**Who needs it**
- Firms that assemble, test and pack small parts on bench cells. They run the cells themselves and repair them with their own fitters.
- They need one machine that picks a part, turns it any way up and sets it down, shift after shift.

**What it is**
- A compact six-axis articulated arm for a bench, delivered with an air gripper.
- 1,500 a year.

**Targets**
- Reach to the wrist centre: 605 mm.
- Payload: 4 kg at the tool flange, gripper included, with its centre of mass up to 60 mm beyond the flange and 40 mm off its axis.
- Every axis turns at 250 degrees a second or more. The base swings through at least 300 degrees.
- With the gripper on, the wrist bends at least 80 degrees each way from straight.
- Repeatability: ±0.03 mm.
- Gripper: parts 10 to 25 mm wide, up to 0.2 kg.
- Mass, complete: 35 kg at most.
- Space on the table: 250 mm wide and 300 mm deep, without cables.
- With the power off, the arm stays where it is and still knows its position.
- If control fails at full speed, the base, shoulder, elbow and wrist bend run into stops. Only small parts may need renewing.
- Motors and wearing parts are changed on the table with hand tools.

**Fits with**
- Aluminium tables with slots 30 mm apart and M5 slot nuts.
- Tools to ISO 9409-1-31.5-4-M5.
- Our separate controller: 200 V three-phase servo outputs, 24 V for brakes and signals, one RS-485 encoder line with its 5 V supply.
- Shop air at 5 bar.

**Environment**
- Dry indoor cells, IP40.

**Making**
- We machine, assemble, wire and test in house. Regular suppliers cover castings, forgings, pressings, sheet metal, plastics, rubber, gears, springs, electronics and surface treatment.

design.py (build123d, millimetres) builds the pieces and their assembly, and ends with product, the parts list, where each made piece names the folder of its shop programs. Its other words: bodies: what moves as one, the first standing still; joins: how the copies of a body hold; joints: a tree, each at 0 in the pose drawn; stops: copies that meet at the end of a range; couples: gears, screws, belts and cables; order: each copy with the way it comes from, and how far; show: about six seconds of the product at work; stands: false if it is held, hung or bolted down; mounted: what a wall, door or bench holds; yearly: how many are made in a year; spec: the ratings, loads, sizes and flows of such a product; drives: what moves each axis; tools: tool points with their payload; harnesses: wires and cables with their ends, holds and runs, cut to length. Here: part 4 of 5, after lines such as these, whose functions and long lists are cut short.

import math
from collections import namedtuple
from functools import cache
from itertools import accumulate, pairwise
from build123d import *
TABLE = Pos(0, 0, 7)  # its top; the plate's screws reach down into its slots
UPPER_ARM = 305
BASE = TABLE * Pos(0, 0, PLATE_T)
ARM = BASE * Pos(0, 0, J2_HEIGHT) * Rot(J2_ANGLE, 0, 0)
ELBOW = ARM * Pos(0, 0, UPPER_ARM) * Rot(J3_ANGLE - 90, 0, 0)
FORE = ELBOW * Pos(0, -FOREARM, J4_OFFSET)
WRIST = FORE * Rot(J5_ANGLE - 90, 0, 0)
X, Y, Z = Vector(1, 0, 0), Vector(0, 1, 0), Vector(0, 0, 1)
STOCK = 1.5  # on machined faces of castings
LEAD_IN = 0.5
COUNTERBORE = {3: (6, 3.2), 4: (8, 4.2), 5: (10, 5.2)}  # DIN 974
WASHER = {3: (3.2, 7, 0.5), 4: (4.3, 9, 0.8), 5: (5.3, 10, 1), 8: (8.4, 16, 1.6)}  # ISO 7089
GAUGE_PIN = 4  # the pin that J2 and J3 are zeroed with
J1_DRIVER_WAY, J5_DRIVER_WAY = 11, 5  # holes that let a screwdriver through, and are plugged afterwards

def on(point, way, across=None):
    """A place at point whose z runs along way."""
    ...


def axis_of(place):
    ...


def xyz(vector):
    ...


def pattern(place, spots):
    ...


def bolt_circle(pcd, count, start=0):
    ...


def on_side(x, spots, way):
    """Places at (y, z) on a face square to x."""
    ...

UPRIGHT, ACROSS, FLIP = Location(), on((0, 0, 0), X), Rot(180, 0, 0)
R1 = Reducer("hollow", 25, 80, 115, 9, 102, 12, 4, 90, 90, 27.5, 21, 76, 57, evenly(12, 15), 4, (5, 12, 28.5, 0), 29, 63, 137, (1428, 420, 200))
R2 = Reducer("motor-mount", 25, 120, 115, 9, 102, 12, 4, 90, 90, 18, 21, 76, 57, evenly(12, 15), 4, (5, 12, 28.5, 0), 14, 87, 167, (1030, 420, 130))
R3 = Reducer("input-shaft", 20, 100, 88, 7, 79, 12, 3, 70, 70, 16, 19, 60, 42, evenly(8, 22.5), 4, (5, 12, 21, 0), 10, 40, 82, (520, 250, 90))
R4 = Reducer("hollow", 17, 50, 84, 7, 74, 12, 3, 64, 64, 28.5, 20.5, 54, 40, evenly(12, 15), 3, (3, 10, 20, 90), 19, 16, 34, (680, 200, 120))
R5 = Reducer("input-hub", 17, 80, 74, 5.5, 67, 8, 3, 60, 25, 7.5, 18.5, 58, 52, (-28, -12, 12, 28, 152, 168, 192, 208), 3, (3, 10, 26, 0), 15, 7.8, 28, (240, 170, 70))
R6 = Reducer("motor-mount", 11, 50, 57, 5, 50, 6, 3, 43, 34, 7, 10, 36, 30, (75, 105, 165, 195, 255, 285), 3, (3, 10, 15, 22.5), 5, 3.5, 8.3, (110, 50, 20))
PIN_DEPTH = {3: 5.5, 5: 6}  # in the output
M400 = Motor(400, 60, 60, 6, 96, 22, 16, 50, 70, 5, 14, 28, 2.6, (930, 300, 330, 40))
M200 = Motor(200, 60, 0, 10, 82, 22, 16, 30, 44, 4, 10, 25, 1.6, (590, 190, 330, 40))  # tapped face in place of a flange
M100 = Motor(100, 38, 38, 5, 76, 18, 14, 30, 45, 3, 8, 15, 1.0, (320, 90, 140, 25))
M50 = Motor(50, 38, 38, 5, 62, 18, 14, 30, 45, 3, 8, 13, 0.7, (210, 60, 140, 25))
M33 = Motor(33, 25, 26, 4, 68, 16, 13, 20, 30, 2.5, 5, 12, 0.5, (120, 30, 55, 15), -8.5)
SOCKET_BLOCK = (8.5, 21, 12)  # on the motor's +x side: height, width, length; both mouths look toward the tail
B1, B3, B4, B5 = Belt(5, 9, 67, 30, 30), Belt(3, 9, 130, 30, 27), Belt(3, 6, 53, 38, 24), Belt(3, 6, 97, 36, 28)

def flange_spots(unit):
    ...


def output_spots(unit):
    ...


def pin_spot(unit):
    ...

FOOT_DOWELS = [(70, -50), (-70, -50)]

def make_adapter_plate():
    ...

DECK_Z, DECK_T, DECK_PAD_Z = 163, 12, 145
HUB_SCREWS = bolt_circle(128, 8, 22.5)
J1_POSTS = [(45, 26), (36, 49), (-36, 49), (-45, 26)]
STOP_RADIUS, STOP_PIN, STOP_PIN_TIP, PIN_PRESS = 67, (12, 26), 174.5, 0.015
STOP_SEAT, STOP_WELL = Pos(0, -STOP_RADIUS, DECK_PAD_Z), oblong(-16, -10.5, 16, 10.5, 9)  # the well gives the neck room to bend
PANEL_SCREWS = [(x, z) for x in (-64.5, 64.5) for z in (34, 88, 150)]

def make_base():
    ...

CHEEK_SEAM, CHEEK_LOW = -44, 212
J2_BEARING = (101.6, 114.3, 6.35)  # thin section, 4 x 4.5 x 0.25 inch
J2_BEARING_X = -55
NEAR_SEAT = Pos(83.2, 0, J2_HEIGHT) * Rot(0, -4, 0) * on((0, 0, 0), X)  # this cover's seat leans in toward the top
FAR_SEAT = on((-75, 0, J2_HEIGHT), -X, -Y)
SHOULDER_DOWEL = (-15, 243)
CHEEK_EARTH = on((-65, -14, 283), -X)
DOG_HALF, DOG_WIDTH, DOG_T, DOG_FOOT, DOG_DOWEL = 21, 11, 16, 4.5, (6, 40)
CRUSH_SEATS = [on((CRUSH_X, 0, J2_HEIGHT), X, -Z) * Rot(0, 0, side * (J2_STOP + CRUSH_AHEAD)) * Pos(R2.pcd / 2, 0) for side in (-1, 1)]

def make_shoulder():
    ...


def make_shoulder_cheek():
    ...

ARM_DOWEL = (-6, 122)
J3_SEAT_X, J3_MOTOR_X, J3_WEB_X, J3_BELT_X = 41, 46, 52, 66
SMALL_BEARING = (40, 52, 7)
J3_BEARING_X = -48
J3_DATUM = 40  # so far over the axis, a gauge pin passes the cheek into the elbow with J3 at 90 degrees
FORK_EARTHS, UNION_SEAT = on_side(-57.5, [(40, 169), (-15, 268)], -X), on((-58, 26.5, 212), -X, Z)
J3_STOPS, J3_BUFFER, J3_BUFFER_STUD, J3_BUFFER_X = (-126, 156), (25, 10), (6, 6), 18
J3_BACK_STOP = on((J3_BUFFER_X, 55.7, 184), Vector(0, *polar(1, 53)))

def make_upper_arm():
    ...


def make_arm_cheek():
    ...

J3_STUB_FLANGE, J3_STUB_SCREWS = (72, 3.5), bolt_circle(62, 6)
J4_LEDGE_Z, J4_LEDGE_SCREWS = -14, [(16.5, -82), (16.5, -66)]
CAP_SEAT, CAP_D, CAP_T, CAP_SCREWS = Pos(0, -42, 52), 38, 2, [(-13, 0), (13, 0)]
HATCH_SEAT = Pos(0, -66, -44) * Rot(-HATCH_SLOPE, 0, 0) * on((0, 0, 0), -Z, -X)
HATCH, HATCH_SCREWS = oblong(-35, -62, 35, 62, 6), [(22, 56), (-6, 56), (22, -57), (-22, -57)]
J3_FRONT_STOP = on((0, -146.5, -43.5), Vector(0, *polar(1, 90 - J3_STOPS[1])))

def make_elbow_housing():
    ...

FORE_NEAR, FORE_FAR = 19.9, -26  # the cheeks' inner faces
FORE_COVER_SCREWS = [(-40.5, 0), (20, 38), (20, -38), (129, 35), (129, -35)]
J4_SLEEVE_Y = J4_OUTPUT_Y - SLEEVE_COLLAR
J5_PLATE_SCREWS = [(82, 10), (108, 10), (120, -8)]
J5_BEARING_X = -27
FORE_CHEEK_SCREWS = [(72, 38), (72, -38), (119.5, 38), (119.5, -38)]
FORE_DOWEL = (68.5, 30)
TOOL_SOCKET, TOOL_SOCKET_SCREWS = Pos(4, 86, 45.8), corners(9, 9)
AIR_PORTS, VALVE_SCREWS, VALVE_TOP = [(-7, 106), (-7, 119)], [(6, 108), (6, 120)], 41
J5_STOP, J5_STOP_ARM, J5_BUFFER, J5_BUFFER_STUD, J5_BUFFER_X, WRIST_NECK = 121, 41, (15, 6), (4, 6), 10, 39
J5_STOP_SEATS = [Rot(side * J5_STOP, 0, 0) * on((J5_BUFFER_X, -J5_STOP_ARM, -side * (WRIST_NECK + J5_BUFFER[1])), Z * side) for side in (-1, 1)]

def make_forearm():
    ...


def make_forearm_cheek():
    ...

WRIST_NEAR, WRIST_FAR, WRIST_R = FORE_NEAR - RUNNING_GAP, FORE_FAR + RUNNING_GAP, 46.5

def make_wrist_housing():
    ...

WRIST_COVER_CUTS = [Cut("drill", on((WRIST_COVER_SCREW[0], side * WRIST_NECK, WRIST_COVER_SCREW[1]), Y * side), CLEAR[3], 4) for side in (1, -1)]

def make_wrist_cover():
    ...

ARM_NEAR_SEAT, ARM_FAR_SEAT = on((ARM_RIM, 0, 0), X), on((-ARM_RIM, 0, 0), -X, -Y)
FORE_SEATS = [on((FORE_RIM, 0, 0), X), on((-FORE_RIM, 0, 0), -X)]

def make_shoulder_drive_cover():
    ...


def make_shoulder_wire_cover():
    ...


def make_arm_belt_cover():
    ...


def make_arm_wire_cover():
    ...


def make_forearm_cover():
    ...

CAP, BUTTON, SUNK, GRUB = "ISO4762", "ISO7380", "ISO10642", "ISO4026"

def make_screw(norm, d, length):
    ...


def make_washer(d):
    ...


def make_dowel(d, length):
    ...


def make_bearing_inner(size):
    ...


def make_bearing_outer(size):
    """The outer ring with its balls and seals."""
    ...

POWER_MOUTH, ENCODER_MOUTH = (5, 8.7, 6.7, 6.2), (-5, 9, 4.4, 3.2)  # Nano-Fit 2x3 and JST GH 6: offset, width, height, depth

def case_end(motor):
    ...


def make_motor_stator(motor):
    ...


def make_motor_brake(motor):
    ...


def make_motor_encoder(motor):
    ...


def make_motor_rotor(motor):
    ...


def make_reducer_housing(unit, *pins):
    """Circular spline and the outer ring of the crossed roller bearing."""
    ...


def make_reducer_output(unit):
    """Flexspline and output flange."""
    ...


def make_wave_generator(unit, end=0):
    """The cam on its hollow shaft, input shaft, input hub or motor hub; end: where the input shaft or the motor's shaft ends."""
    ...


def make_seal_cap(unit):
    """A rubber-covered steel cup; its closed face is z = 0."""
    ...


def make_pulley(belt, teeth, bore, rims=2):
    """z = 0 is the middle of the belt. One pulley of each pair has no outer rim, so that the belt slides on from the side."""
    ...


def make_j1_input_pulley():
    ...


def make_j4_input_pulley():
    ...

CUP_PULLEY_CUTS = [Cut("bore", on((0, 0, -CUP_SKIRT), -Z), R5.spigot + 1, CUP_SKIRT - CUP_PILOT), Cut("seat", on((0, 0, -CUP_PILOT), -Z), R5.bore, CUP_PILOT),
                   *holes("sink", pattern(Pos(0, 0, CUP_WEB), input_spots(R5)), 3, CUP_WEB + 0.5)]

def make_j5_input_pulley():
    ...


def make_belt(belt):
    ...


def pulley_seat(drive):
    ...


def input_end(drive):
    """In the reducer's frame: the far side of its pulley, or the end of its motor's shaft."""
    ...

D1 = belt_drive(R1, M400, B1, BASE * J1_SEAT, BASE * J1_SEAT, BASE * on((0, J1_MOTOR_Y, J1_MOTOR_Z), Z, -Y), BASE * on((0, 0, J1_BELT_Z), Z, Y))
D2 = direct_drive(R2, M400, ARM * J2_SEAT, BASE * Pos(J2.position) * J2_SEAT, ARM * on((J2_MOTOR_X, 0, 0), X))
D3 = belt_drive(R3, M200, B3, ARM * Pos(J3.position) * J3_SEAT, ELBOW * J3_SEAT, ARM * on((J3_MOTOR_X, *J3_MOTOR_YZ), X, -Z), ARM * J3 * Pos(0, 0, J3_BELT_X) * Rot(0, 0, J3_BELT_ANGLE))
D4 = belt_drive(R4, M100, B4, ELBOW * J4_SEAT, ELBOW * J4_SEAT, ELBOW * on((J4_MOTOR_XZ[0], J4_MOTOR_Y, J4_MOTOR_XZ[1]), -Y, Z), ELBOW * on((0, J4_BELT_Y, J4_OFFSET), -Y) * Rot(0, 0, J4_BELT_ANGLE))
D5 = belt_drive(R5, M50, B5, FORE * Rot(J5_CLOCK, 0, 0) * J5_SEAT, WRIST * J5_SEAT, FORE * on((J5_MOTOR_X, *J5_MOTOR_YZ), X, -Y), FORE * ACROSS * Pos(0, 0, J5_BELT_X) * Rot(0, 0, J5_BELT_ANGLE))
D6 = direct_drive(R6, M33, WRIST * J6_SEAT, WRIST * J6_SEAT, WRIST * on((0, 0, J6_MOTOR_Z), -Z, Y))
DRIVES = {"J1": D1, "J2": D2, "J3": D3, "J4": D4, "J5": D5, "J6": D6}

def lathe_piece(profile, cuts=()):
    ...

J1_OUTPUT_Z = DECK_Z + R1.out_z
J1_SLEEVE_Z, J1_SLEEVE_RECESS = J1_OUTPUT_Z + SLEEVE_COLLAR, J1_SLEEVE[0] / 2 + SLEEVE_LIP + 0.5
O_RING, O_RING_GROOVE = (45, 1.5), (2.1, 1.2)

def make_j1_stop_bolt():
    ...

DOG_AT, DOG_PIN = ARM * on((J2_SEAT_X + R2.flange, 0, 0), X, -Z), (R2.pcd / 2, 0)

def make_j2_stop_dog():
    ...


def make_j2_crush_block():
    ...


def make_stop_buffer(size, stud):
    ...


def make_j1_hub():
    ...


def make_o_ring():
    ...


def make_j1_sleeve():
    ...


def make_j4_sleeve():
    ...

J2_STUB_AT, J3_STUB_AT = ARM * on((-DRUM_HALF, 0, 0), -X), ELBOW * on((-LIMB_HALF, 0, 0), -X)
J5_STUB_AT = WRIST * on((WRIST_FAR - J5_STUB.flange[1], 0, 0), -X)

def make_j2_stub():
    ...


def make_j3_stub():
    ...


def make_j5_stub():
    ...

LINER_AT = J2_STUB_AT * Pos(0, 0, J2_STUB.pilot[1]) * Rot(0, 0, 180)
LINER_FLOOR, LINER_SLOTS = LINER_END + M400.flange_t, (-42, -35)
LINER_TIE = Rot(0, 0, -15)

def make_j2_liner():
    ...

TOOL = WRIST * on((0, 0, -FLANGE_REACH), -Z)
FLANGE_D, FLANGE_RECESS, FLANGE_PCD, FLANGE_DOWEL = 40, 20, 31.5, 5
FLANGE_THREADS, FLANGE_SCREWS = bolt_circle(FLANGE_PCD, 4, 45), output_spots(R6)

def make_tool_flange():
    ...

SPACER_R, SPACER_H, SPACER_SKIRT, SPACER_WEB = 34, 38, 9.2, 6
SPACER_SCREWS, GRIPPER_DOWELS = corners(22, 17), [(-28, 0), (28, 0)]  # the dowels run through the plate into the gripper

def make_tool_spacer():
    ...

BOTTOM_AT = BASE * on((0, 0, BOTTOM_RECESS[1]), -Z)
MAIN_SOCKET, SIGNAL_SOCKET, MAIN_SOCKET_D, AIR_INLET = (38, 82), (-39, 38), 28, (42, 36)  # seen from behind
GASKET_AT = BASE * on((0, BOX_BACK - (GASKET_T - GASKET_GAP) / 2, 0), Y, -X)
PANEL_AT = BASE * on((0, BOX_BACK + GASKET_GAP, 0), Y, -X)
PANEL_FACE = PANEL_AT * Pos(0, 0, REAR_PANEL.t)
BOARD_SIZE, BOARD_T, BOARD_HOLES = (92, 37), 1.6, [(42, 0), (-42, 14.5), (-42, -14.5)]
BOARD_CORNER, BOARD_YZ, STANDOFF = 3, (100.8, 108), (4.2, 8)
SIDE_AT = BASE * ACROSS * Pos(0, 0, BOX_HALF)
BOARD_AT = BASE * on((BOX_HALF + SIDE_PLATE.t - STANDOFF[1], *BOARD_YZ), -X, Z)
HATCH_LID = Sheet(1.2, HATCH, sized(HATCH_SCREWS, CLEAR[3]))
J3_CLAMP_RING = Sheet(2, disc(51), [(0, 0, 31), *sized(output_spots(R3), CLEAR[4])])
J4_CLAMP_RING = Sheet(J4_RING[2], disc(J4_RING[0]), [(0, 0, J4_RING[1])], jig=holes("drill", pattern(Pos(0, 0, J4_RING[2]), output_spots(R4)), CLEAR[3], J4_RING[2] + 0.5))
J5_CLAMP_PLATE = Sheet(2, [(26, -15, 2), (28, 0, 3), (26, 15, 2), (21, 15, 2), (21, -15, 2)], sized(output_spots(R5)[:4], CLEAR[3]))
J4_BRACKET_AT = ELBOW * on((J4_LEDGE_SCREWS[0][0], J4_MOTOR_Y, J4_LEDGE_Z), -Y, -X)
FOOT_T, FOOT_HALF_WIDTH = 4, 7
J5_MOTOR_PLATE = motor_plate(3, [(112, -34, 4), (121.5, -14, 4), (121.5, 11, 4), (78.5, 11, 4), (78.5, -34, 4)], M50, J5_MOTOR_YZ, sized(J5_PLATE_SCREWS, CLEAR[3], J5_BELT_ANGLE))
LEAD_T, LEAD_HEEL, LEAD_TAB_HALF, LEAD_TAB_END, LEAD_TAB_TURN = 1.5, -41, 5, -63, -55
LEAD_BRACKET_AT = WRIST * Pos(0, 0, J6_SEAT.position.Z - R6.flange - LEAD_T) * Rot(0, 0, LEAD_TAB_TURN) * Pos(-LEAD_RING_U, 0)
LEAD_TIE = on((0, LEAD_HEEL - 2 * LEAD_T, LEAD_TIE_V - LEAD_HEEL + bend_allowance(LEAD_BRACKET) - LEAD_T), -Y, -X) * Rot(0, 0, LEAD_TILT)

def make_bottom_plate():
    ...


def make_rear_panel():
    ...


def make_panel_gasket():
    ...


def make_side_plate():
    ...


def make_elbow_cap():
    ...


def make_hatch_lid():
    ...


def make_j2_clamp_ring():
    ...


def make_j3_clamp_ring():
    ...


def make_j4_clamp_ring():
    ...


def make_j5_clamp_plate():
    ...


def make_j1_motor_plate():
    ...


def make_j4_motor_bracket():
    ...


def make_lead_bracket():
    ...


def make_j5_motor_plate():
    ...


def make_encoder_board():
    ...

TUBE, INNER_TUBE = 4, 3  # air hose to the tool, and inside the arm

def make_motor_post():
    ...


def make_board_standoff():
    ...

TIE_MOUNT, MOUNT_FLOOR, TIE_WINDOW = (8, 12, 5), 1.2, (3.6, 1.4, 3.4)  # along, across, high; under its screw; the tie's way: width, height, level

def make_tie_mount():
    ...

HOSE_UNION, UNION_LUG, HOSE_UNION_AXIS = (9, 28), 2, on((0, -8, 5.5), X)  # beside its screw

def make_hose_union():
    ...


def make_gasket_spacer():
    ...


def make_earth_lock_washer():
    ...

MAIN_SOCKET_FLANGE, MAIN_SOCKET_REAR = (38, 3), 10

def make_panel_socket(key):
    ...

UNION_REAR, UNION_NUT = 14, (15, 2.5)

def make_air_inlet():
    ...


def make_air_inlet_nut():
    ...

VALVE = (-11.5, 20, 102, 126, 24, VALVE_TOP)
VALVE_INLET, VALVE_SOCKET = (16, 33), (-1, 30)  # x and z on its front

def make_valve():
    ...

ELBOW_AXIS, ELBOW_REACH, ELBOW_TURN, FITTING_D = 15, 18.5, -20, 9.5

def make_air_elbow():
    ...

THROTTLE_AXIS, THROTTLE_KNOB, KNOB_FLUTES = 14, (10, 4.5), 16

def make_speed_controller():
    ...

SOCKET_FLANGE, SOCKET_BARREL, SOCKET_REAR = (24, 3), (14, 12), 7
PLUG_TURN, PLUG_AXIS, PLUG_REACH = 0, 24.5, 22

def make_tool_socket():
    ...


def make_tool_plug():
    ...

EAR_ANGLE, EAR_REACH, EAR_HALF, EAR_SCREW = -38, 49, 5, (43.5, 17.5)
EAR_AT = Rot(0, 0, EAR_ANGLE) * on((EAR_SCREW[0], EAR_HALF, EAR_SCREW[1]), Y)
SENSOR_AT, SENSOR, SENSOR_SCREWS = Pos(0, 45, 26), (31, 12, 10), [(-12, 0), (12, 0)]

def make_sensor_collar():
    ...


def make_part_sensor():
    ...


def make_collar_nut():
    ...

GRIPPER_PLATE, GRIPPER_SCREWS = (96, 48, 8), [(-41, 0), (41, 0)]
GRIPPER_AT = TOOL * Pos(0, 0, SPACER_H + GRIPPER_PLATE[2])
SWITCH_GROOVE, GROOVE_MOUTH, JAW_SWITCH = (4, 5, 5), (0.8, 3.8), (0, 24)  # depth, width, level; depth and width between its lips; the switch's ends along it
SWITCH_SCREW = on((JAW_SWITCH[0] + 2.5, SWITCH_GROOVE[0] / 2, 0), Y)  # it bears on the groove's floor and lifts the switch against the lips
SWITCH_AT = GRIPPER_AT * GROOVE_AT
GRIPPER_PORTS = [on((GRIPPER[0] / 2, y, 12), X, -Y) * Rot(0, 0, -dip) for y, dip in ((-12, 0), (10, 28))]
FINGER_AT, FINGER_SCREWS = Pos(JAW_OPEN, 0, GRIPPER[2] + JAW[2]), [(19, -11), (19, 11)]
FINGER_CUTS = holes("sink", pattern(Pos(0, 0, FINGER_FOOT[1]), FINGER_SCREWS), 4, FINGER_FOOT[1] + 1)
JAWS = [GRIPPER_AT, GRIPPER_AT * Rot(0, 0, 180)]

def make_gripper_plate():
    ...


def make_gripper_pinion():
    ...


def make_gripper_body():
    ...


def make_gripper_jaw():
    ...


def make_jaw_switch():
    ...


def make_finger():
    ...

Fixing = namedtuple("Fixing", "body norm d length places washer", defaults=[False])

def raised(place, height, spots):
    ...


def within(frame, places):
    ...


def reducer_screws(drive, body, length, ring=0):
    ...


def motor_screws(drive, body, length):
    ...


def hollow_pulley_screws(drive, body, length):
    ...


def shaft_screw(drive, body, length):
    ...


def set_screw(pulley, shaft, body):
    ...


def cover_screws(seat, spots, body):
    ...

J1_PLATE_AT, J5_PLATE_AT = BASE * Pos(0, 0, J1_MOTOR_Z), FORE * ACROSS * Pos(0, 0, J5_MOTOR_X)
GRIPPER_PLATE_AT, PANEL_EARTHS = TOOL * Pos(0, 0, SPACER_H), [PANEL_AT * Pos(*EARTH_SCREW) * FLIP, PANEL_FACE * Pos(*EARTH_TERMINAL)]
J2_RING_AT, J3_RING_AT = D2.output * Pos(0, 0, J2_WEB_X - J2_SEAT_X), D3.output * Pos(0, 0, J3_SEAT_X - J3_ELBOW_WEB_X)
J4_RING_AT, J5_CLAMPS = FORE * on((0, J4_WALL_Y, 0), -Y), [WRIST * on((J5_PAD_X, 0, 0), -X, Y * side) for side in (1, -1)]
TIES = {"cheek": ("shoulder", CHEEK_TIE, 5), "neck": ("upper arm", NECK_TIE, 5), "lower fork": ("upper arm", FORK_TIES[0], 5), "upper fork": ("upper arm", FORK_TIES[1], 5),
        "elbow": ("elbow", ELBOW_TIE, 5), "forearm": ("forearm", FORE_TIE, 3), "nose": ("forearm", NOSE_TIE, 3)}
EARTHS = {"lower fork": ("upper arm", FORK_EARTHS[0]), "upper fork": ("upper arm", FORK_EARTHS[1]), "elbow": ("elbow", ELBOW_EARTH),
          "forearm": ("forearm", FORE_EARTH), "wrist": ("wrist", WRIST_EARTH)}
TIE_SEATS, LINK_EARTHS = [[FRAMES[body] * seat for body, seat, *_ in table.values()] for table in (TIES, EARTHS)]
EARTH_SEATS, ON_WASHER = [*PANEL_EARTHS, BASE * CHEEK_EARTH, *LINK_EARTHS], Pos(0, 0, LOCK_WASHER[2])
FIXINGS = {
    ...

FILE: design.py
    "J3 output screw": Fixing("elbow", CAP, 4, 16, raised(J3_RING_AT, J3_CLAMP_RING.t, output_spots(R3))),
    "J3 stub screw": Fixing("elbow", SUNK, 3, 10, pattern(J3_STUB_AT, J3_STUB_SCREWS)),
    "J4 reducer screw": reducer_screws(D4, "elbow", 16),
    "J4 motor screw": motor_screws(D4, "elbow", 8),
    "J4 bracket screw": Fixing("elbow", CAP, 4, 12, [ELBOW * on((x, y, J4_LEDGE_Z - FOOT_T), -Z) for x, y in J4_LEDGE_SCREWS], True),
    "J4 motor set screw": set_screw(D4.driver, M100.shaft, "J4 rotor"),
    "J4 pulley screw": hollow_pulley_screws(D4, "J4 input", 12),
    "Elbow cap screw": Fixing("elbow", SUNK, 3, 8, raised(ELBOW * CAP_SEAT, CAP_T, CAP_SCREWS)),
    "Hatch screw": Fixing("elbow", BUTTON, 3, 6, raised(ELBOW * HATCH_SEAT, HATCH_LID.t, HATCH_SCREWS)),
    "J4 output screw": Fixing("forearm", CAP, 3, 14, raised(J4_RING_AT, J4_CLAMP_RING.t, output_spots(R4))),
    "J5 reducer screw": Fixing("forearm", CAP, 3, 12, pattern(D5.housing * FLIP, flange_spots(R5))),
    "J5 motor screw": motor_screws(D5, "forearm", 8),
    "J5 plate screw": Fixing("forearm", CAP, 3, 8, raised(J5_PLATE_AT, J5_MOTOR_PLATE.t, J5_PLATE_SCREWS), True),
    "J5 motor set screw": set_screw(D5.driver, M50.shaft, "J5 rotor"),
    "J5 pulley screw": Fixing("J5 input", SUNK, 3, 6, [pulley_seat(D5) * cut.at for cut in CUP_PULLEY_CUTS if cut.kind == "sink"]),
    "Forearm cheek screw": Fixing("forearm", CAP, 3, 12, within(FORE, on_side(FORE_FAR - 6, FORE_CHEEK_SCREWS, -X))),
    "Forearm belt cover screw": cover_screws(FORE * FORE_SEATS[0], FORE_COVER_SCREWS, "forearm"),
    "Forearm wire cover screw": cover_screws(FORE * FORE_SEATS[1], FORE_COVER_SCREWS, "forearm"),
    "Valve screw": Fixing("forearm", SUNK, 3, 10, raised(FORE, TOOL_SOCKET.position.Z, VALVE_SCREWS)),
    "Tool socket screw": Fixing("forearm", BUTTON, 3, 8, raised(FORE * TOOL_SOCKET, SOCKET_FLANGE[1], TOOL_SOCKET_SCREWS)),
    "J5 output screw": Fixing("wrist", CAP, 3, 12, raised(J5_CLAMPS[0], J5_CLAMP_PLATE.t, output_spots(R5))),
    "J6 reducer screw": reducer_screws(D6, "wrist", 12, LEAD_T),
    "J6 motor screw": motor_screws(D6, "wrist", 8),
    "J6 shaft screw": shaft_screw(D6, "J6 rotor", 6),
    "Wrist cover screw": Fixing("wrist", BUTTON, 3, 6, [WRIST * cut.at for cut in WRIST_COVER_CUTS]),
    "Tool flange screw": Fixing("tool", CAP, 3, 8, raised(TOOL, -COUNTERBORE[3][1], FLANGE_SCREWS)),
    "Spacer screw": Fixing("tool", CAP, 5, 12, raised(TOOL, SPACER_WEB, FLANGE_THREADS)),
    "Collar screw": Fixing("tool", BUTTON, 4, 16, [TOOL * EAR_AT]),
    "Sensor screw": Fixing("tool", BUTTON, 3, 16, raised(TOOL * SENSOR_AT, SENSOR[2], SENSOR_SCREWS)),
    "Gripper plate screw": Fixing("tool", CAP, 4, 12, raised(GRIPPER_AT, -COUNTERBORE[4][1], SPACER_SCREWS)),
    "Gripper screw": Fixing("tool", CAP, 4, 10, raised(GRIPPER_PLATE_AT * FLIP, -COUNTERBORE[4][1], GRIPPER_SCREWS)),
    "Switch set screw": Fixing("tool", GRUB, 2.5, 3, [SWITCH_AT * SWITCH_SCREW * Pos(0, 0, 3 - SWITCH_GROOVE[0])]),
    "Near finger screw": Fixing("near jaw", SUNK, 4, 16, [JAWS[0] * FINGER_AT * cut.at for cut in FINGER_CUTS]),
    "Far finger screw": Fixing("far jaw", SUNK, 4, 16, [JAWS[1] * FINGER_AT * cut.at for cut in FINGER_CUTS]),
}
# m6 pins, driven into the reamed holes of their host; z runs out of it, but into it for the J1 stop pin and the J6 output dowel
Dowels = namedtuple("Dowels", "body host d length places")


def output_dowel(joint, body, host=None):
    unit, output = DRIVES[joint].unit, DRIVES[joint].output
    d, length = unit.pin[:2]
    return Dowels(body, host or f"{joint} flexspline", d, length, raised(output, unit.out_z - PIN_DEPTH[d], [pin_spot(unit)]))


DOWELS = {
    "Foot dowel": Dowels("base", "Adapter plate", 6, 20, raised(BASE, -7.5, FOOT_DOWELS)),
    "J1 stop pin": Dowels("shoulder", "J1 hub", STOP_PIN[0] + PIN_PRESS, STOP_PIN[1], [BASE * Pos(0, STOP_RADIUS, STOP_PIN_TIP)]),
    "Shoulder dowel": Dowels("shoulder", "Shoulder", 5, 12, [BASE * on((CHEEK_SEAM + 6, *SHOULDER_DOWEL), -X)]),
    "Arm dowel": Dowels("upper arm", "Upper arm", 5, 12, [ARM * on((CHEEK_SEAM + 6, *ARM_DOWEL), -X)]),
    "Forearm dowel": Dowels("forearm", "Forearm", 3, 10, [FORE * on((FORE_FAR + 5, *FORE_DOWEL), -X)]),
    "Tool dowel": Dowels("tool", "Tool flange", FLANGE_DOWEL, 10, [TOOL * Pos(FLANGE_PCD / 2, 0, -5)]),
    "Gripper dowel": Dowels("tool", "Tool spacer", 4, 20, raised(GRIPPER_PLATE_AT, -8, GRIPPER_DOWELS)),
    "J2 dog dowel": Dowels("upper arm", "Upper arm", DOG_DOWEL[0] + 0.012, DOG_DOWEL[1], raised(DOG_AT, DOG_T - DOG_DOWEL[1], [DOG_PIN])),
    **{f"{joint} output dowel": output_dowel(joint, body) for joint, body in zip(DRIVES, ("shoulder", "shoulder", "elbow", "forearm", "wrist"))},
    "J6 output dowel": output_dowel("J6", "tool", "Tool flange"),
}


def screws(name):
    fixing = FIXINGS[name]
    return [at * Pos(0, 0, WASHER[fixing.d][2] if fixing.washer else 0) * make_screw(fixing.norm, fixing.d, fixing.length) for at in fixing.places]


def washers(name):
    return [at * make_washer(FIXINGS[name].d) for at in FIXINGS[name].places]


def dowels(name):
    return [at * make_dowel(DOWELS[name].d, DOWELS[name].length) for at in DOWELS[name].places]


# Headless rubber plugs close the holes behind the joint gaps. z = 0 is the flush face, and z runs out of the hole
HOLE_PLUG_PRESS = 0.2
HOLE_PLUGS = {
    "J1 hole plug": Dowels("base", "Base", J1_DRIVER_WAY, 4, within(BASE, [on((x, y, DECK_Z - DECK_T), -Z) for x, y in HUB_SCREWS])),
    "J3 hole plug": Dowels("upper arm", "Arm cheek", GAUGE_PIN, 3, [ARM * on((-J3_WEB_X - STOCK, 0, UPPER_ARM + J3_DATUM), -X)]),
    "J5 hole plug": Dowels("wrist", "Wrist housing", J5_DRIVER_WAY, 3, pattern(WRIST * on((WRIST_FAR, 0, 0), -X), output_spots(R5))),
}


@cache
def make_hole_plug(d, length):
    r = (d + HOLE_PLUG_PRESS) / 2
    return lathe_piece([(0, -length), (r - LEAD_IN, -length), (r, LEAD_IN - length), (r, 0), (0, 0)])


def hole_plugs(name):
    return [at * make_hole_plug(HOLE_PLUGS[name].d, HOLE_PLUGS[name].length) for at in HOLE_PLUGS[name].places]


J2_BEARING_AT, J3_BEARING_AT, J5_BEARING_AT = ARM * on((J2_BEARING_X, 0, 0), -X), ELBOW * on((J3_BEARING_X, 0, 0), -X), WRIST * on((J5_BEARING_X, 0, 0), -X)
AIR_ELBOWS = [at * Rot(0, 0, ELBOW_TURN) for at in raised(FORE, VALVE_TOP, AIR_PORTS)]
PLUG_AT = FORE * TOOL_SOCKET * Rot(0, 0, PLUG_TURN)
J3_BUFFERS, J5_BUFFERS = [ARM * J3_BACK_STOP, ELBOW * J3_FRONT_STOP], within(FORE, J5_STOP_SEATS)

if __name__ == "__main__":
    assembly = Compound(children=[
        TABLE * make_adapter_plate(),  # Adapter plate-1
        BASE * make_base(),  # Base-1
        BOTTOM_AT * make_bottom_plate(),  # Bottom plate-1
        GASKET_AT * make_panel_gasket(),  # Panel gasket-1
        PANEL_AT * make_rear_panel(),  # Rear panel-1
        PANEL_FACE * Pos(*MAIN_SOCKET) * make_panel_socket(0),  # Main socket-1
        PANEL_FACE * Pos(*SIGNAL_SOCKET) * make_panel_socket(90),  # Signal socket-1
        PANEL_FACE * Pos(*AIR_INLET) * make_air_inlet(),  # Air inlet-1
        PANEL_AT * Pos(*AIR_INLET) * FLIP * make_air_inlet_nut(),  # Air inlet nut-1
        *[at * make_gasket_spacer() for at in pattern(PANEL_AT, PANEL_SCREWS)],  # Gasket spacer
        *[at * make_earth_lock_washer() for at in EARTH_SEATS],  # Earth lock washer
        *[at * make_tie_mount() for at in TIE_SEATS],  # Tie mount
        ARM * UNION_SEAT * make_hose_union(),  # Hose union-1
        SIDE_AT * make_side_plate(),  # Side plate-1
        *[at * make_board_standoff() for at in raised(BOARD_AT, -STANDOFF[1], BOARD_HOLES)],  # Board standoff
        BOARD_AT * make_encoder_board(),  # Encoder board-1
        BASE * STOP_SEAT * make_j1_stop_bolt(),  # J1 stop bolt-1
        DOG_AT * make_j2_stop_dog(),  # J2 stop dog-1
        *[BASE * at * make_j2_crush_block() for at in CRUSH_SEATS],  # J2 crush block
        *[at * make_stop_buffer(J3_BUFFER, J3_BUFFER_STUD) for at in J3_BUFFERS],  # J3 stop buffer
        *[at * make_stop_buffer(J5_BUFFER, J5_BUFFER_STUD) for at in J5_BUFFERS],  # J5 stop buffer
        J2_RING_AT * make_j2_clamp_ring(),  # J2 clamp ring-1
        J3_RING_AT * make_j3_clamp_ring(),  # J3 clamp ring-1
        J4_RING_AT * make_j4_clamp_ring(),  # J4 clamp ring-1
        *[at * make_j5_clamp_plate() for at in J5_CLAMPS],  # J5 clamp plate
        D2.output * Pos(0, 0, R2.out_z) * make_seal_cap(R2),  # J2 sealing cap-1
        D6.output * Pos(0, 0, R6.out_z) * make_seal_cap(R6),  # J6 sealing cap-1
        *[at * FLIP * make_motor_post() for at in raised(BASE, DECK_PAD_Z, J1_POSTS)],  # J1 motor post
        J1_PLATE_AT * make_j1_motor_plate(),  # J1 motor plate-1
        BASE * make_j1_hub(),  # J1 hub-1
        BASE * Pos(0, 0, J1_OUTPUT_Z + O_RING_GROOVE[1] / 2) * make_o_ring(),  # J1 O-ring-1
        BASE * Pos(0, 0, J1_SLEEVE_Z) * make_j1_sleeve(),  # J1 sleeve-1
        BASE * make_shoulder(),  # Shoulder-1
        BASE * make_shoulder_cheek(),  # Shoulder cheek-1
        BASE * NEAR_SEAT * make_shoulder_drive_cover(),  # Shoulder drive cover-1
        BASE * FAR_SEAT * make_shoulder_wire_cover(),  # Shoulder wire cover-1
        ARM * make_upper_arm(),  # Upper arm-1
        ARM * make_arm_cheek(),  # Arm cheek-1
        J2_STUB_AT * make_j2_stub(),  # J2 stub-1
        LINER_AT * make_j2_liner(),  # J2 liner-1
        ARM * ARM_NEAR_SEAT * make_arm_belt_cover(),  # Arm belt cover-1
        ARM * ARM_FAR_SEAT * make_arm_wire_cover(),  # Arm wire cover-1
        ELBOW * make_elbow_housing(),  # Elbow housing-1
        J3_STUB_AT * make_j3_stub(),  # J3 stub-1
        J4_BRACKET_AT * make_j4_motor_bracket(),  # J4 motor bracket-1
        ELBOW * CAP_SEAT * make_elbow_cap(),  # Elbow cap-1
        ELBOW * HATCH_SEAT * make_hatch_lid(),  # Hatch lid-1
        FORE * make_forearm(),  # Forearm-1
        FORE * make_forearm_cheek(),  # Forearm cheek-1
        FORE * on((0, J4_SLEEVE_Y, 0), -Y) * make_j4_sleeve(),  # J4 sleeve-1
        J5_PLATE_AT * make_j5_motor_plate(),  # J5 motor plate-1
        *[FORE * seat * make_forearm_cover() for seat in FORE_SEATS],  # Forearm cover
        FORE * make_valve(),  # Gripper valve-1
        *[at * make_air_elbow() for at in AIR_ELBOWS],  # Air elbow
        FORE * TOOL_SOCKET * make_tool_socket(),  # Tool socket-1
        PLUG_AT * make_tool_plug(),  # Tool plug-1
        WRIST * make_wrist_housing(),  # Wrist housing-1
        J5_STUB_AT * make_j5_stub(),  # J5 stub-1
        WRIST * make_wrist_cover(),  # Wrist cover-1
        LEAD_BRACKET_AT * make_lead_bracket(),  # Lead bracket-1
        TOOL * make_tool_flange(),  # Tool flange-1
        TOOL * make_tool_spacer(),  # Tool spacer-1
        TOOL * make_sensor_collar(),  # Sensor collar-1
        TOOL * EAR_AT * Pos(0, 0, -2 * EAR_HALF) * FLIP * make_collar_nut(),  # Collar nut-1
        TOOL * SENSOR_AT * make_part_sensor(),  # Part sensor-1
        GRIPPER_PLATE_AT * make_gripper_plate(),  # Gripper plate-1
        GRIPPER_AT * make_gripper_body(),  # Gripper body-1
        GRIPPER_AT * make_gripper_pinion(),  # Gripper pinion-1
        SWITCH_AT * make_jaw_switch(),  # Jaw switch-1
        JAWS[0] * make_gripper_jaw(),  # Near jaw-1
        JAWS[1] * make_gripper_jaw(),  # Far jaw-1
        *[at * FINGER_AT * make_finger() for at in JAWS],  # Finger
        *[GRIPPER_AT * at * make_speed_controller() for at in GRIPPER_PORTS],  # Speed controller
        D1.housing * make_reducer_housing(R1),  # J1 circular spline-1
        D1.output * make_reducer_output(R1),  # J1 flexspline-1
        D1.cam * make_wave_generator(R1),  # J1 wave generator-1
        D1.stator * make_motor_stator(M400),  # J1 stator-1
        D1.stator * make_motor_brake(M400),  # J1 brake-1
        D1.stator * make_motor_encoder(M400),  # J1 encoder-1
        D1.rotor * make_motor_rotor(M400),  # J1 rotor-1
        D1.driver * make_pulley(B1, B1.driver, M400.shaft),  # J1 motor pulley-1
        pulley_seat(D1) * make_j1_input_pulley(),  # J1 input pulley-1
        D1.band * make_belt(B1),  # J1 belt-1
        D2.housing * make_reducer_housing(R2, (0, -R2.pcd / 2)),  # J2 circular spline-1
        D2.output * make_reducer_output(R2),  # J2 flexspline-1
        D2.cam * make_wave_generator(R2, input_end(D2)),  # J2 wave generator-1
        D2.stator * make_motor_stator(M400),  # J2 stator-1
        D2.stator * make_motor_brake(M400),  # J2 brake-1
        D2.stator * make_motor_encoder(M400),  # J2 encoder-1
        D2.rotor * make_motor_rotor(M400),  # J2 rotor-1
        J2_BEARING_AT * make_bearing_inner(J2_BEARING),  # J2 bearing inner ring-1
        J2_BEARING_AT * make_bearing_outer(J2_BEARING),  # J2 bearing outer ring-1
        D3.housing * make_reducer_housing(R3),  # J3 circular spline-1
        D3.output * make_reducer_output(R3),  # J3 flexspline-1
        D3.cam * make_wave_generator(R3, input_end(D3)),  # J3 wave generator-1
        D3.stator * make_motor_stator(M200),  # J3 stator-1

        D3.stator * make_motor_brake(M200),  # J3 brake-1
        D3.stator * make_motor_encoder(M200),  # J3 encoder-1
        D3.rotor * make_motor_rotor(M200),  # J3 rotor-1
        D3.driver * make_pulley(B3, B3.driver, M200.shaft, 1),  # J3 motor pulley-1
        D3.driven * make_pulley(B3, B3.driven, R3.bore),  # J3 input pulley-1
        D3.band * make_belt(B3),  # J3 belt-1
        J3_BEARING_AT * make_bearing_inner(SMALL_BEARING),  # J3 bearing inner ring-1
        J3_BEARING_AT * make_bearing_outer(SMALL_BEARING),  # J3 bearing outer ring-1
        D4.housing * make_reducer_housing(R4),  # J4 circular spline-1
        D4.output * make_reducer_output(R4),  # J4 flexspline-1
        D4.cam * make_wave_generator(R4),  # J4 wave generator-1
        D4.stator * make_motor_stator(M100),  # J4 stator-1
        D4.stator * make_motor_brake(M100),  # J4 brake-1
        D4.stator * make_motor_encoder(M100),  # J4 encoder-1
        D4.rotor * make_motor_rotor(M100),  # J4 rotor-1
        D4.driver * make_pulley(B4, B4.driver, M100.shaft),  # J4 motor pulley-1
        pulley_seat(D4) * make_j4_input_pulley(),  # J4 input pulley-1
        D4.band * make_belt(B4),  # J4 belt-1
        D5.housing * make_reducer_housing(R5),  # J5 circular spline-1
        D5.output * make_reducer_output(R5),  # J5 flexspline-1
        D5.cam * make_wave_generator(R5),  # J5 wave generator-1
        D5.stator * make_motor_stator(M50),  # J5 stator-1
        D5.stator * make_motor_brake(M50),  # J5 brake-1
        D5.stator * make_motor_encoder(M50),  # J5 encoder-1
        D5.rotor * make_motor_rotor(M50),  # J5 rotor-1
        D5.driver * make_pulley(B5, B5.driver, M50.shaft),  # J5 motor pulley-1
        pulley_seat(D5) * make_j5_input_pulley(),  # J5 input pulley-1
        D5.band * make_belt(B5),  # J5 belt-1
        J5_BEARING_AT * make_bearing_inner(SMALL_BEARING),  # J5 bearing inner ring-1
        J5_BEARING_AT * make_bearing_outer(SMALL_BEARING),  # J5 bearing outer ring-1
        D6.housing * make_reducer_housing(R6),  # J6 circular spline-1
        D6.output * make_reducer_output(R6),  # J6 flexspline-1
        D6.cam * make_wave_generator(R6, input_end(D6)),  # J6 wave generator-1
        D6.stator * make_motor_stator(M33),  # J6 stator-1
        D6.stator * make_motor_brake(M33),  # J6 brake-1
        D6.stator * make_motor_encoder(M33),  # J6 encoder-1
        D6.rotor * make_motor_rotor(M33),  # J6 rotor-1
        *screws("Table screw"),  # Table screw
        *washers("Table screw"),  # Table screw washer
        *screws("Foot bolt"),  # Foot bolt
        *washers("Foot bolt"),  # Foot bolt washer
        *screws("Bottom plate screw"),  # Bottom plate screw
        *screws("Rear panel screw"),  # Rear panel screw
        *screws("Main socket screw"),  # Main socket screw
        *screws("Earth screw"),  # Earth screw
        *screws("Link earth screw"),  # Link earth screw
        *screws("Tie mount screw"),  # Tie mount screw
        *screws("Hose union screw"),  # Hose union screw
        *screws("Side plate screw"),  # Side plate screw
        *screws("Board screw"),  # Board screw
        *screws("J1 reducer screw"),  # J1 reducer screw
        *screws("J1 motor screw"),  # J1 motor screw
        *screws("J1 plate screw"),  # J1 plate screw
        *washers("J1 plate screw"),  # J1 plate screw washer
        *screws("J1 motor set screw"),  # J1 motor set screw
        *screws("J1 pulley screw"),  # J1 pulley screw
        *screws("J1 output screw"),  # J1 output screw
        *screws("Hub screw"),  # Hub screw
        *screws("Shoulder cheek screw"),  # Shoulder cheek screw
        *screws("Shoulder earth screw"),  # Shoulder earth screw
        *screws("J2 output screw"),  # J2 output screw
        *screws("Shoulder drive cover screw"),  # Shoulder drive cover screw
        *screws("Shoulder wire cover screw"),  # Shoulder wire cover screw
        *screws("J2 reducer screw"),  # J2 reducer screw
        *screws("J2 dog screw"),  # J2 dog screw
        *screws("J2 motor screw"),  # J2 motor screw
        *screws("J2 shaft screw"),  # J2 shaft screw
        *screws("J2 stub screw"),  # J2 stub screw
        *screws("J3 reducer screw"),  # J3 reducer screw
        *screws("J3 motor screw"),  # J3 motor screw
        *washers("J3 motor screw"),  # J3 motor screw washer
        *screws("J3 motor set screw"),  # J3 motor set screw
        *screws("J3 input set screw"),  # J3 input set screw
        *screws("Arm cheek screw"),  # Arm cheek screw
        *screws("Arm belt cover screw"),  # Arm belt cover screw
        *screws("Arm wire cover screw"),  # Arm wire cover screw
        *screws("J3 output screw"),  # J3 output screw
        *screws("J3 stub screw"),  # J3 stub screw
        *screws("J4 reducer screw"),  # J4 reducer screw
        *screws("J4 motor screw"),  # J4 motor screw
        *screws("J4 bracket screw"),  # J4 bracket screw
        *washers("J4 bracket screw"),  # J4 bracket screw washer
        *screws("J4 motor set screw"),  # J4 motor set screw
        *screws("J4 pulley screw"),  # J4 pulley screw
        *screws("Elbow cap screw"),  # Elbow cap screw
        *screws("Hatch screw"),  # Hatch screw
        *screws("J4 output screw"),  # J4 output screw
        *screws("J5 reducer screw"),  # J5 reducer screw
        *screws("J5 motor screw"),  # J5 motor screw
        *screws("J5 plate screw"),  # J5 plate screw
        *washers("J5 plate screw"),  # J5 plate screw washer
        *screws("J5 motor set screw"),  # J5 motor set screw
        *screws("J5 pulley screw"),  # J5 pulley screw
        *screws("Forearm cheek screw"),  # Forearm cheek screw
        *screws("Forearm belt cover screw"),  # Forearm belt cover screw
        *screws("Forearm wire cover screw"),  # Forearm wire cover screw
        *screws("Valve screw"),  # Valve screw
        *screws("Tool socket screw"),  # Tool socket screw
        *screws("J5 output screw"),  # J5 output screw
        *screws("J6 reducer screw"),  # J6 reducer screw
        *screws("J6 motor screw"),  # J6 motor screw
        *screws("J6 shaft screw"),  # J6 shaft screw
        *screws("Wrist cover screw"),  # Wrist cover screw
        *screws("Tool flange screw"),  # Tool flange screw
        *screws("Spacer screw"),  # Spacer screw
        *screws("Collar screw"),  # Collar screw
        *screws("Sensor screw"),  # Sensor screw
        *screws("Gripper plate screw"),  # Gripper plate screw
        *screws("Gripper screw"),  # Gripper screw
        *screws("Switch set screw"),  # Switch set screw
        *screws("Near finger screw"),  # Near finger screw
        *screws("Far finger screw"),  # Far finger screw
        *dowels("Foot dowel"),  # Foot dowel
        *dowels("J1 stop pin"),  # J1 stop pin
        *dowels("Shoulder dowel"),  # Shoulder dowel
        *dowels("Arm dowel"),  # Arm dowel
        *dowels("Forearm dowel"),  # Forearm dowel
        *dowels("Tool dowel"),  # Tool dowel
        *dowels("Gripper dowel"),  # Gripper dowel
        *dowels("J2 dog dowel"),  # J2 dog dowel
        *dowels("J1 output dowel"),  # J1 output dowel
        *dowels("J2 output dowel"),  # J2 output dowel
        *dowels("J3 output dowel"),  # J3 output dowel
        *dowels("J4 output dowel"),  # J4 output dowel
        *dowels("J5 output dowel"),  # J5 output dowel
        *dowels("J6 output dowel"),  # J6 output dowel
        *hole_plugs("J1 hole plug"),  # J1 hole plug
        *hole_plugs("J3 hole plug"),  # J3 hole plug
        *hole_plugs("J5 hole plug"),  # J5 hole plug
    ])


# ---------------------------------------------------------------- wiring
# The controller's cabinet holds the fuses and feeds every rail, the 200 V ones through the main socket and the others through the signal socket:
#   motors     200 V three-phase, one servo amplifier each: 2.6, 2.6, 1.6, 1.0, 0.7 and 0.5 A, three times that at peak; U, V, W and PE to each power plug
#   earth      0.75 mm2 to the rear panel, and from link to link out to the wrist (0.06 ohm); the panel has a terminal outside
#   brakes     24 V, 0.3 A each, one output each, on pins 5 and 6 of the power plugs
#   encoders   one RS-485 bus, a screened pair that is ended in the controller and in the J6 encoder, with a short twisted stub spliced on for each;
#              5 V, 0.6 A in all, shared out by the encoder board, whose two 3.6 V cells keep the turn counts
#   hand       24 V, 0.1 A: two outputs to the valve's coils; supply and inputs of the part sensor and the jaw switch through the tool socket
# The stop button is on the controller's pendant: it opens the amplifiers' contactor and the brake outputs, so the brakes close.
# Two harnesses meet in plugs under the arm's wire cover. All contacts are crimped, and those of the panel's sockets click in from behind.
def spot(frame, *point):
    return xyz((frame * Pos(*point)).position)


def wire_end(piece, by, at, **more):
    return {"on": piece, "by": by, "at": xyz(at.position), "out": xyz(axis_of(at)), "row": xyz(Plane(at).x_dir), **more}


def socket_end(piece, place, rings):
    """The contacts stand on rings (diameter, count)."""
    rear = PANEL_FACE * Pos(*place, -MAIN_SOCKET_REAR) * FLIP
    return wire_end(piece, "ferrule", rear, pins={str(k): spot(rear, *at) for k, at in enumerate([at for ring in rings for at in bolt_circle(*ring)], 1)})


def earth_end(seat, way):
    """A ring terminal under an earth screw; its wire leaves toward way, in the seat's plane."""
    return wire_end(f"Earth lock washer-{EARTH_SEATS.index(seat) + 1}", "ring M4", seat * on((0, 0, 0), Vector(way).normalized(), Z))


def link_earth(name, way):
    return {f"{name} earth": earth_end(LINK_EARTHS[list(EARTHS).index(name)], way)}


def joint_ends(side, other, **more):
    """One half of the plug pairs under the arm's wire cover; side is the way along the arm that its wires leave."""
    hose_at = ARM * UNION_SEAT * HOSE_UNION_AXIS * on((0, 0, side * HOSE_UNION[1] / 2), Z * side)
    return {**{name: wire_end("Arm cheek-1", plug, ARM * on(point, Z * side, Y), mates=f"{other}.{name}", **more) for name, plug, point in JOINT_PLUGS},
            "union": wire_end("Hose union-1", "fitting", hose_at, **more)}


def tied(piece, frame, point, along):
    return {"tie": piece, **breakout(frame, point, along)}


def mounted_ties(*names, **more):
    return {name: tied(f"Tie mount-{k}", at, (0, 0, TIE_MOUNT[2] + TIES[name][2]), X) | more for k, (name, at) in enumerate(zip(TIES, TIE_SEATS), 1) if name in names}


def breakout(frame, point, along):
    return {"at": spot(frame, point), "along": xyz((frame * Pos(along.normalized())).position - frame.position)}


def motor_ends(joint):
    motor, at = DRIVES[joint].motor, DRIVES[joint].stator
    return {f"{joint} {name}": wire_end(f"{joint} stator-1", plug, at * on(((motor.frame + SOCKET_BLOCK[0]) / 2, motor.sockets_aside + mouth[0], case_end(motor)), -Z, Y), keyed="by the length of its branch")
            for name, plug, mouth in (("power", "Nano-Fit 2x3", POWER_MOUTH), ("encoder", "JST GH 6", ENCODER_MOUTH))}


def wires(nets, start, end):
    """nets (name, wire, amps) lie on pins that follow each other from start and from end, each (plug, first pin)."""
    return [[net, f"{start[0]}.{start[1] + k}", f"{end[0]}.{end[1] + k}", kind, amps] for k, (net, kind, amps) in enumerate(nets)]


def phase_nets(joint):
    amps = DRIVES[joint].motor.amps
    kind = "AWG22 PTFE flex" if amps > 1 else "AWG26 PTFE flex"
    return [*[(f"{joint}_{phase}", f"{kind} {colour}", amps) for phase, colour in zip("UVW", ("red", "white", "black"))], ("PE", f"{kind} green-yellow", 0)]


def brake_nets(joint):
    return [(f"{joint}_BK+", "AWG26 PTFE flex yellow", 0.3), (f"{joint}_BK-", "AWG26 PTFE flex blue", 0.3)]


def fine_nets(amps, *nets):
    return [(net, f"AWG28 PTFE flex {colour}", amps) for net, colour in nets]


def bonding(*pins):
    return [["PE", start, end, "0.75 mm2 PTFE flex green-yellow"] for start, end in zip(pins, pins[1:])]


def cable(kind, d, start, end, cores, amps):
    """cores (net, colour) lie on pins as wires do."""
    return {"kind": kind, "d": d, "from": start[0], "to": end[0], "cores": [[net, str(start[1] + k), str(end[1] + k), colour, amps] for k, (net, colour) in enumerate(cores)]}


def bus(pair, *stations):
    """A length of the encoders' pair from each station (plug or splice, first pin) to the next."""
    return [cable(*pair, start, end, BUS_CORES, 0.02) for start, end in zip(stations, stations[1:])]


def splice(name, body, frame, point, along):
    return {f"{name} splice": {"by": "splice", "body": body, **breakout(frame, point, along)}}


def splices_at(*names):
    """Each lies under a shrink sleeve just beyond a tie, where the bundle is still."""
    return {key: end for name, at in zip(TIES, TIE_SEATS) if name in names
            for key, end in splice(name, TIES[name][0], at, (SPLICE_BEYOND, 0, TIE_MOUNT[2] + TIES[name][2]), X).items()}


def hose(start, end, d=TUBE):
    return {"kind": f"black PU hose {d}x{(d + 1) / 2:g}", "d": d, "from": start, "to": end}


def braided(*via):
    return {"via": list(via), "cover": "braid"}


def twisted(*via):
    return {"via": list(via), "cover": "twisted"}


ENCODER_NETS = fine_nets(0.1, ("+5V", "red"), ("GND", "black"), ("VBAT", "orange"))
BUS_CORES = [("SCREEN", "screen"), ("SDA", "blue"), ("SDB", "violet")]  # on pins 4 to 6 of an encoder
LOWER_PAIR = ("2x0.05 screened twisted pair robot cable", 3.3)
UPPER_PAIR = ("2x0.05 screened twisted pair FEP robot cable", 2.1)  # its thin jacket bears the tight loop over J3
STUB_NETS = fine_nets(0.02, ("SCREEN", "grey"), *BUS_CORES[1:])
SPLICE_BEYOND, TO_SPLICE = 6, 5.5  # its place from the middle of its tie, and the wire between them, drawn taut
SPLICES = [(f"{name} splice", 1) for name in ("base", "neck", "neck", "elbow", "nose", "nose")]  # for J1 to J6
TRUNK_NETS = [("+5V", "AWG24 flex red", 0.6), ("GND", "AWG24 flex black", 0.6)]
VALVE_NETS = fine_nets(0.02, ("GRIP", "grey"), ("0V", "blue"), ("OPEN", "pink"))
HAND_CORES = [("PART", "black"), ("0V", "blue"), ("+24V", "brown"), ("SHUT", "white")]
HAND_NETS = fine_nets(0.04, *HAND_CORES)
JOINT_PLUGS, FORK_CLOSED = [("power", "Micro-Fit 2x9", (-65, -1, 212)), ("signals", "DF11 2x10", (-66, 38, 212))], "Arm cheek screw-4"
LOWER_WIRES = [*wires(TRUNK_NETS, ("signal", 31), ("board", 19)), *wires(VALVE_NETS + HAND_NETS, ("signal", 33), ("signals", 13)),
               *bonding("main.25", "earth.1"), *bonding("main.26", "shoulder earth.1", "lower fork earth.1")]
UPPER_WIRES = [*wires(VALVE_NETS, ("signals", 13), ("valve", 1)), *wires(HAND_NETS, ("signals", 16), ("hand", 1)), *bonding(*[f"{name} earth.1" for name in list(EARTHS)[1:]])]
LOWER_CABLES = [hose("air", "union", INNER_TUBE), *bus(LOWER_PAIR, ("signal", 25), *SPLICES[:2], ("signals", 10))]
UPPER_CABLES = [hose("union", "valve air", INNER_TUBE), *bus(UPPER_PAIR, ("signals", 10), *SPLICES[3:5])]
for k, joint in enumerate(DRIVES):
    motor = [(f"{joint} {plug}", pin) for plug, pin in (("power", 1), ("power", 5), ("encoder", 1))]
    pair = [("power", 6 * (k - 3) + 1), ("power", 6 * (k - 3) + 5), ("signals", 3 * (k - 3) + 1)]
    panel = [("main", 4 * k + 1), ("signal", 2 * k + 1), ("board", 3 * k + 1)]
    for singles, starts, ends in [(LOWER_WIRES, panel, motor)] if k < 3 else [(LOWER_WIRES, panel, pair), (UPPER_WIRES, pair, motor)]:
        for group in zip((phase_nets(joint), brake_nets(joint), ENCODER_NETS), starts, ends):
            singles += wires(*group)
    singles += wires(STUB_NETS, SPLICES[k], (f"{joint} encoder", 4))
J3_LOOP = [(-47, 0, 0), (-20, 2, 8), (0, -14, 14), (16, -35, 0), (14, -36, -24)]
J4_LOOP = [(-18, 25, -28), (-22, 41, 3), (-18, 22, 36), (0, -20, 40), (12, -55, 26)]
LEAD_CABLE, LEAD_D = 4.5, 13.2
J5_SLACK, J5_WAY = 355, [(66, 18, 47), (67, -5, 12), (66, -40, -10), (51, -69, -35), (19, -74, -61), (-15, -68, -83), (-41, -39, -82)]
J6_SLACK, J6_WAY = 395, [(-86, 31, -82), (-113, 65, -92), (-128, 103, -107), (-113, 141, -124), (-76, 164, -136), (-31, 163, -140), (1, 133, -135), (25, 95, -128)]
LEAD_START, LEAD_END = ((57, 63, 64), Vector(0.5, -0.9, -0.3)), ((51, -58, 53), Vector(0.9, 1, 0.1))
HARNESSES = [
    # It is laid while the upper arm's far side is open, so that a hand reaches the J3 motor's plugs and the tie in the neck.
    # The J2 loop is tied to its liner outside the arm, and goes in with it. J1 twists the whole 320 mm from the base's tie to the cheek's.
    {"name": "Arm", "after": "Shoulder earth screw-1",
     "ends": {"main": socket_end("Main socket-1", MAIN_SOCKET, [(4.6, 3), (12.6, 9), (20.6, 16)]),
              "signal": socket_end("Signal socket-1", SIGNAL_SOCKET, [(0, 1), (7, 6), (14, 14), (21, 20)]),
              "earth": earth_end(PANEL_EARTHS[0], (0, 1)), "shoulder earth": earth_end(BASE * CHEEK_EARTH, (1, 2)), **link_earth("lower fork", (0, 1)),
              "air": wire_end("Air inlet-1", "fitting", PANEL_FACE * Pos(*AIR_INLET, -UNION_REAR) * FLIP), "board": {"board": "Encoder board-1", "ref": "J1"},
              **motor_ends("J1"), **motor_ends("J2"), **motor_ends("J3"), **joint_ends(-1, "Forearm", after=FORK_CLOSED),
              **splice("base", "base", BASE, (0, 2, 52), Z), **splices_at("neck")},
     "holds": {"base": tied("J1 motor plate-1", BASE, (0, 2, 58), Z), **mounted_ties("cheek", "neck"), "drum": tied("J2 liner-1", LINER_AT * LINER_TIE, (0, sum(LINER_SLOTS) / 2, LINER_FLOOR + 5.5), -X),
               **mounted_ties("lower fork", after=FORK_CLOSED)},
     "runs": [["earth", 60, spot(BASE, -44, 112, 100), "main"],
              braided("main", 215, spot(BASE, -39, 95, 76), spot(BASE, -38, 50, 55), spot(BASE, -38, 0, 26), "base"),
              ["air", 210, spot(BASE, -37, 60, 28), spot(BASE, -36, -8, 20), "base"],
              {"via": ["signal", 215, spot(BASE, 45, 60, 20), spot(BASE, 50, 15, 12), spot(BASE, 25, -6, 16), spot(BASE, 3, 0, 34), "base splice", TO_SPLICE, "base"], "cover": "grey braid"},
              {"via": ["board", 225, spot(BASE, 40, 104, 58), spot(BASE, 37, 60, 36), spot(BASE, 33, -5, 28), "base"], "cover": "grey braid"},
              ["J1 power", 100, spot(BASE, 4, 46, 24), spot(BASE, 3, 10, 28), "base"], twisted("J1 encoder", 96, spot(BASE, -4, 46, 26), spot(BASE, -3, 10, 30), "base splice"),
              braided("base", 320, spot(BASE, 0, 0, 115), spot(BASE, 5, -3, 190), spot(BASE, -13, -14, 226), spot(BASE, -48, -10, 226), spot(BASE, -73, 10, 240), spot(BASE, -76, 26, 266), "cheek"),
              ["shoulder earth", 70, spot(BASE, -72, -2, 258), "cheek"],
              braided("cheek", 246, spot(BASE, -75, -19, 308), spot(BASE, -66, -39, 340), spot(BASE, -33, -33, 366), spot(BASE, 2, -39, 338), spot(BASE, 8, -20, 312), "drum"),
              braided("drum", 152, spot(ARM, 7, 29, -26), spot(ARM, 2, 38, 5), spot(ARM, -14, 29, 42), "neck"),
              ["J2 power", 125, spot(ARM, -50, 34, 20), spot(ARM, -30, 28, 38), "neck"], twisted("J2 encoder", 135, spot(ARM, -50, 39, 8), spot(ARM, -34, 33, 26), spot(ARM, -27, 25, 62), "neck"),
              ["neck", 45, spot(ARM, -27, 22, 112), "J3 power"], twisted("neck splice", 44, spot(ARM, -25, 30, 112), "J3 encoder"),
              braided("neck", TO_SPLICE, "neck splice", 87, spot(ARM, -46, 24, 128), "lower fork"),
              ["lower fork earth", 45, spot(ARM, -60, 32, 146), "lower fork"], ["lower fork", 45, "power"], ["lower fork", 47, "signals"], ["lower fork", 30, "union"]],
     "wires": LOWER_WIRES, "cables": LOWER_CABLES},
    # One turn round the inside of the elbow gives J3 235 mm to twist in and J4 437; the hose bears 660 degrees a metre, and the pair more.
    # The screened pair ends at the nose, so that only fine wires cross J5.
    {"name": "Forearm", "after": "Forearm cheek screw-4",
     "ends": {**joint_ends(1, "Arm"), **motor_ends("J4"), **motor_ends("J5"), **motor_ends("J6"),
              **splices_at("elbow", "nose"),
              **link_earth("upper fork", (0, 1)), **link_earth("elbow", (0, -1)), **link_earth("forearm", (1, 0.2)), **link_earth("wrist", (1, 0)),
              "valve air": wire_end("Gripper valve-1", "fitting", FORE * on((VALVE_INLET[0], VALVE[2], VALVE_INLET[1]), -Y)),
              "valve": wire_end("Gripper valve-1", "JST GH 3", FORE * on((VALVE_SOCKET[0], VALVE[2], VALVE_SOCKET[1]), -Y)),
              "hand": wire_end("Tool socket-1", "JST GH 4", FORE * TOOL_SOCKET * Pos(0, 0, -SOCKET_REAR) * FLIP)},
     "holds": {**mounted_ties("upper fork", "elbow", "forearm", "nose"), "wrist": tied("J6 encoder-1", WRIST, (-13.3, 0, 22), Z)},
     "runs": [["power", 44, "upper fork"], ["signals", 50, "upper fork"], ["union", 33, "upper fork"], ["upper fork earth", 45, spot(ARM, -59, -2, 248), "upper fork"],
              braided("upper fork", 235, spot(ARM, -65, 5, 286), *[spot(ELBOW, *point) for point in J3_LOOP], "elbow"),
              ["J4 power", 95, spot(ELBOW, -14, -14, 4), "elbow"], twisted("J4 encoder", 95, spot(ELBOW, -20, -12, 2), "elbow"), ["elbow earth", 60, "elbow"],
              braided("elbow", TO_SPLICE, "elbow splice", 437, *[spot(ELBOW, *point) for point in J4_LOOP], spot(FORE, 0, 208, 0), spot(FORE, 0, 130, 0), spot(FORE, -18, 96, 8), spot(FORE, -35, 66, 8), "nose"),
              ["nose", 105, spot(FORE, -40, 27, -4), spot(FORE, -39, 42, -17), spot(FORE, -34, 68, -14), spot(FORE, -18, 74, -5), "forearm"],
              ["forearm", 75, spot(FORE, -30, 74, -4), "J5 power"], twisted("forearm", 70, spot(FORE, -28, 74, -4), "J5 encoder"),  # long enough to plug with the motor drawn out
              ["forearm", 52, spot(FORE, 12, 80, 27), "valve air"], ["forearm", 48, spot(FORE, 3, 80, 24), "valve"], ["forearm", 50, spot(FORE, 4, 74, 24), "hand"],
              ["forearm", 65, spot(FORE, 8, 98, 16), "forearm earth"],
              twisted("nose", TO_SPLICE, "nose splice", 92, spot(FORE, -40, 16, 4), spot(WRIST, -27, 0, 0), "wrist"),
              ["wrist", 60, spot(WRIST, -8, 10, 33), "J6 power"], twisted("wrist", 60, spot(WRIST, -12, 10, 33), "J6 encoder"),
              ["wrist", 105, spot(WRIST, -8, -14, 31), spot(WRIST, 6, -28, -15), "wrist earth"]],
     "wires": UPPER_WIRES, "cables": UPPER_CABLES},
    # The outside lead is three two-core cables (part sensor, supply, jaw switch) and two hoses in a spiral wrap.
    # It is tied to the wrist: the loop in front takes the whole of J5, and the loop behind the whole of J6.
    # Where the wrap ends, the sensor's and the switch's own leads are spliced on
    {"name": "Tool lead",
     "ends": {"plug": wire_end("Tool socket-1", "push-pull 10", PLUG_AT * on((PLUG_REACH, 0, PLUG_AXIS), X), drawn="Tool plug-1"),
              "sensor": wire_end("Part sensor-1", "lead", TOOL * SENSOR_AT * Pos(-5.5, -2, SENSOR[2])),
              "switch": wire_end("Jaw switch-1", "lead", SWITCH_AT * on((JAW_SWITCH[1], 0, 0), X)),
              **{f"port {k}": wire_end(f"Air elbow-{k}", "fitting", at * on((ELBOW_REACH, 0, ELBOW_AXIS), X)) for k, at in enumerate(AIR_ELBOWS, 1)},
              **{f"throttle {k}": wire_end(f"Speed controller-{k}", "fitting", GRIPPER_AT * at * on((ELBOW_REACH, 0, THROTTLE_AXIS), X)) for k, at in enumerate(GRIPPER_PORTS, 1)},
              **splice("tool", "tool", TOOL, *LEAD_END)},
     "holds": {"gather": breakout(FORE, *LEAD_START), "bracket": tied("Lead bracket-1", LEAD_BRACKET_AT * LEAD_TIE, (0, 0, LEAD_D / 2), X),
               **{f"groove {k}": {"by": "glue", "on": "Gripper body-1", **breakout(GRIPPER_AT, (x, side * 22.3, SWITCH_GROOVE[2]), X)}
                  for k, (x, side) in enumerate([(-38, 1), (-38, -1), (20, -1)], 1)},
               "relief": tied("Speed controller-1", GRIPPER_AT, (58, -23, 6), -Y)},
     "runs": [["plug", 43, "gather"], ["port 1", 64, "gather"], ["port 2", 75, "gather"],
              {"via": ["gather", J5_SLACK, *[spot(WRIST, *point) for point in J5_WAY], "bracket", J6_SLACK, *[spot(WRIST, *point) for point in J6_WAY], "tool splice"], "cover": "spiral"},
              ["sensor", 48, spot(GRIPPER_AT, -14, 32, 3), "groove 1", 80, spot(GRIPPER_AT, -64, 0, 5), "groove 2", 58, "groove 3", 60, "tool splice"],
              ["switch", 72, spot(GRIPPER_AT, 50, 14, 4), "relief", 38, "tool splice"], ["tool splice", 30, "throttle 1"], ["tool splice", 59, "throttle 2"]],
     "cables": [*[cable("2x0.25 black robot cable", LEAD_CABLE, ("plug", k + 1), ("tool splice", k + 1), HAND_CORES[k:k + 2], 0.03) for k in range(3)],
                cable("3x0.14 black robot cable", 3, ("tool splice", 1), ("sensor", 1), HAND_CORES[:3], 0.03),
                cable("2x0.14 black robot cable", 2.6, ("tool splice", 3), ("switch", 1), HAND_CORES[2:], 0.01),
                hose("port 1", "throttle 1"), hose("port 2", "throttle 2")]},
]
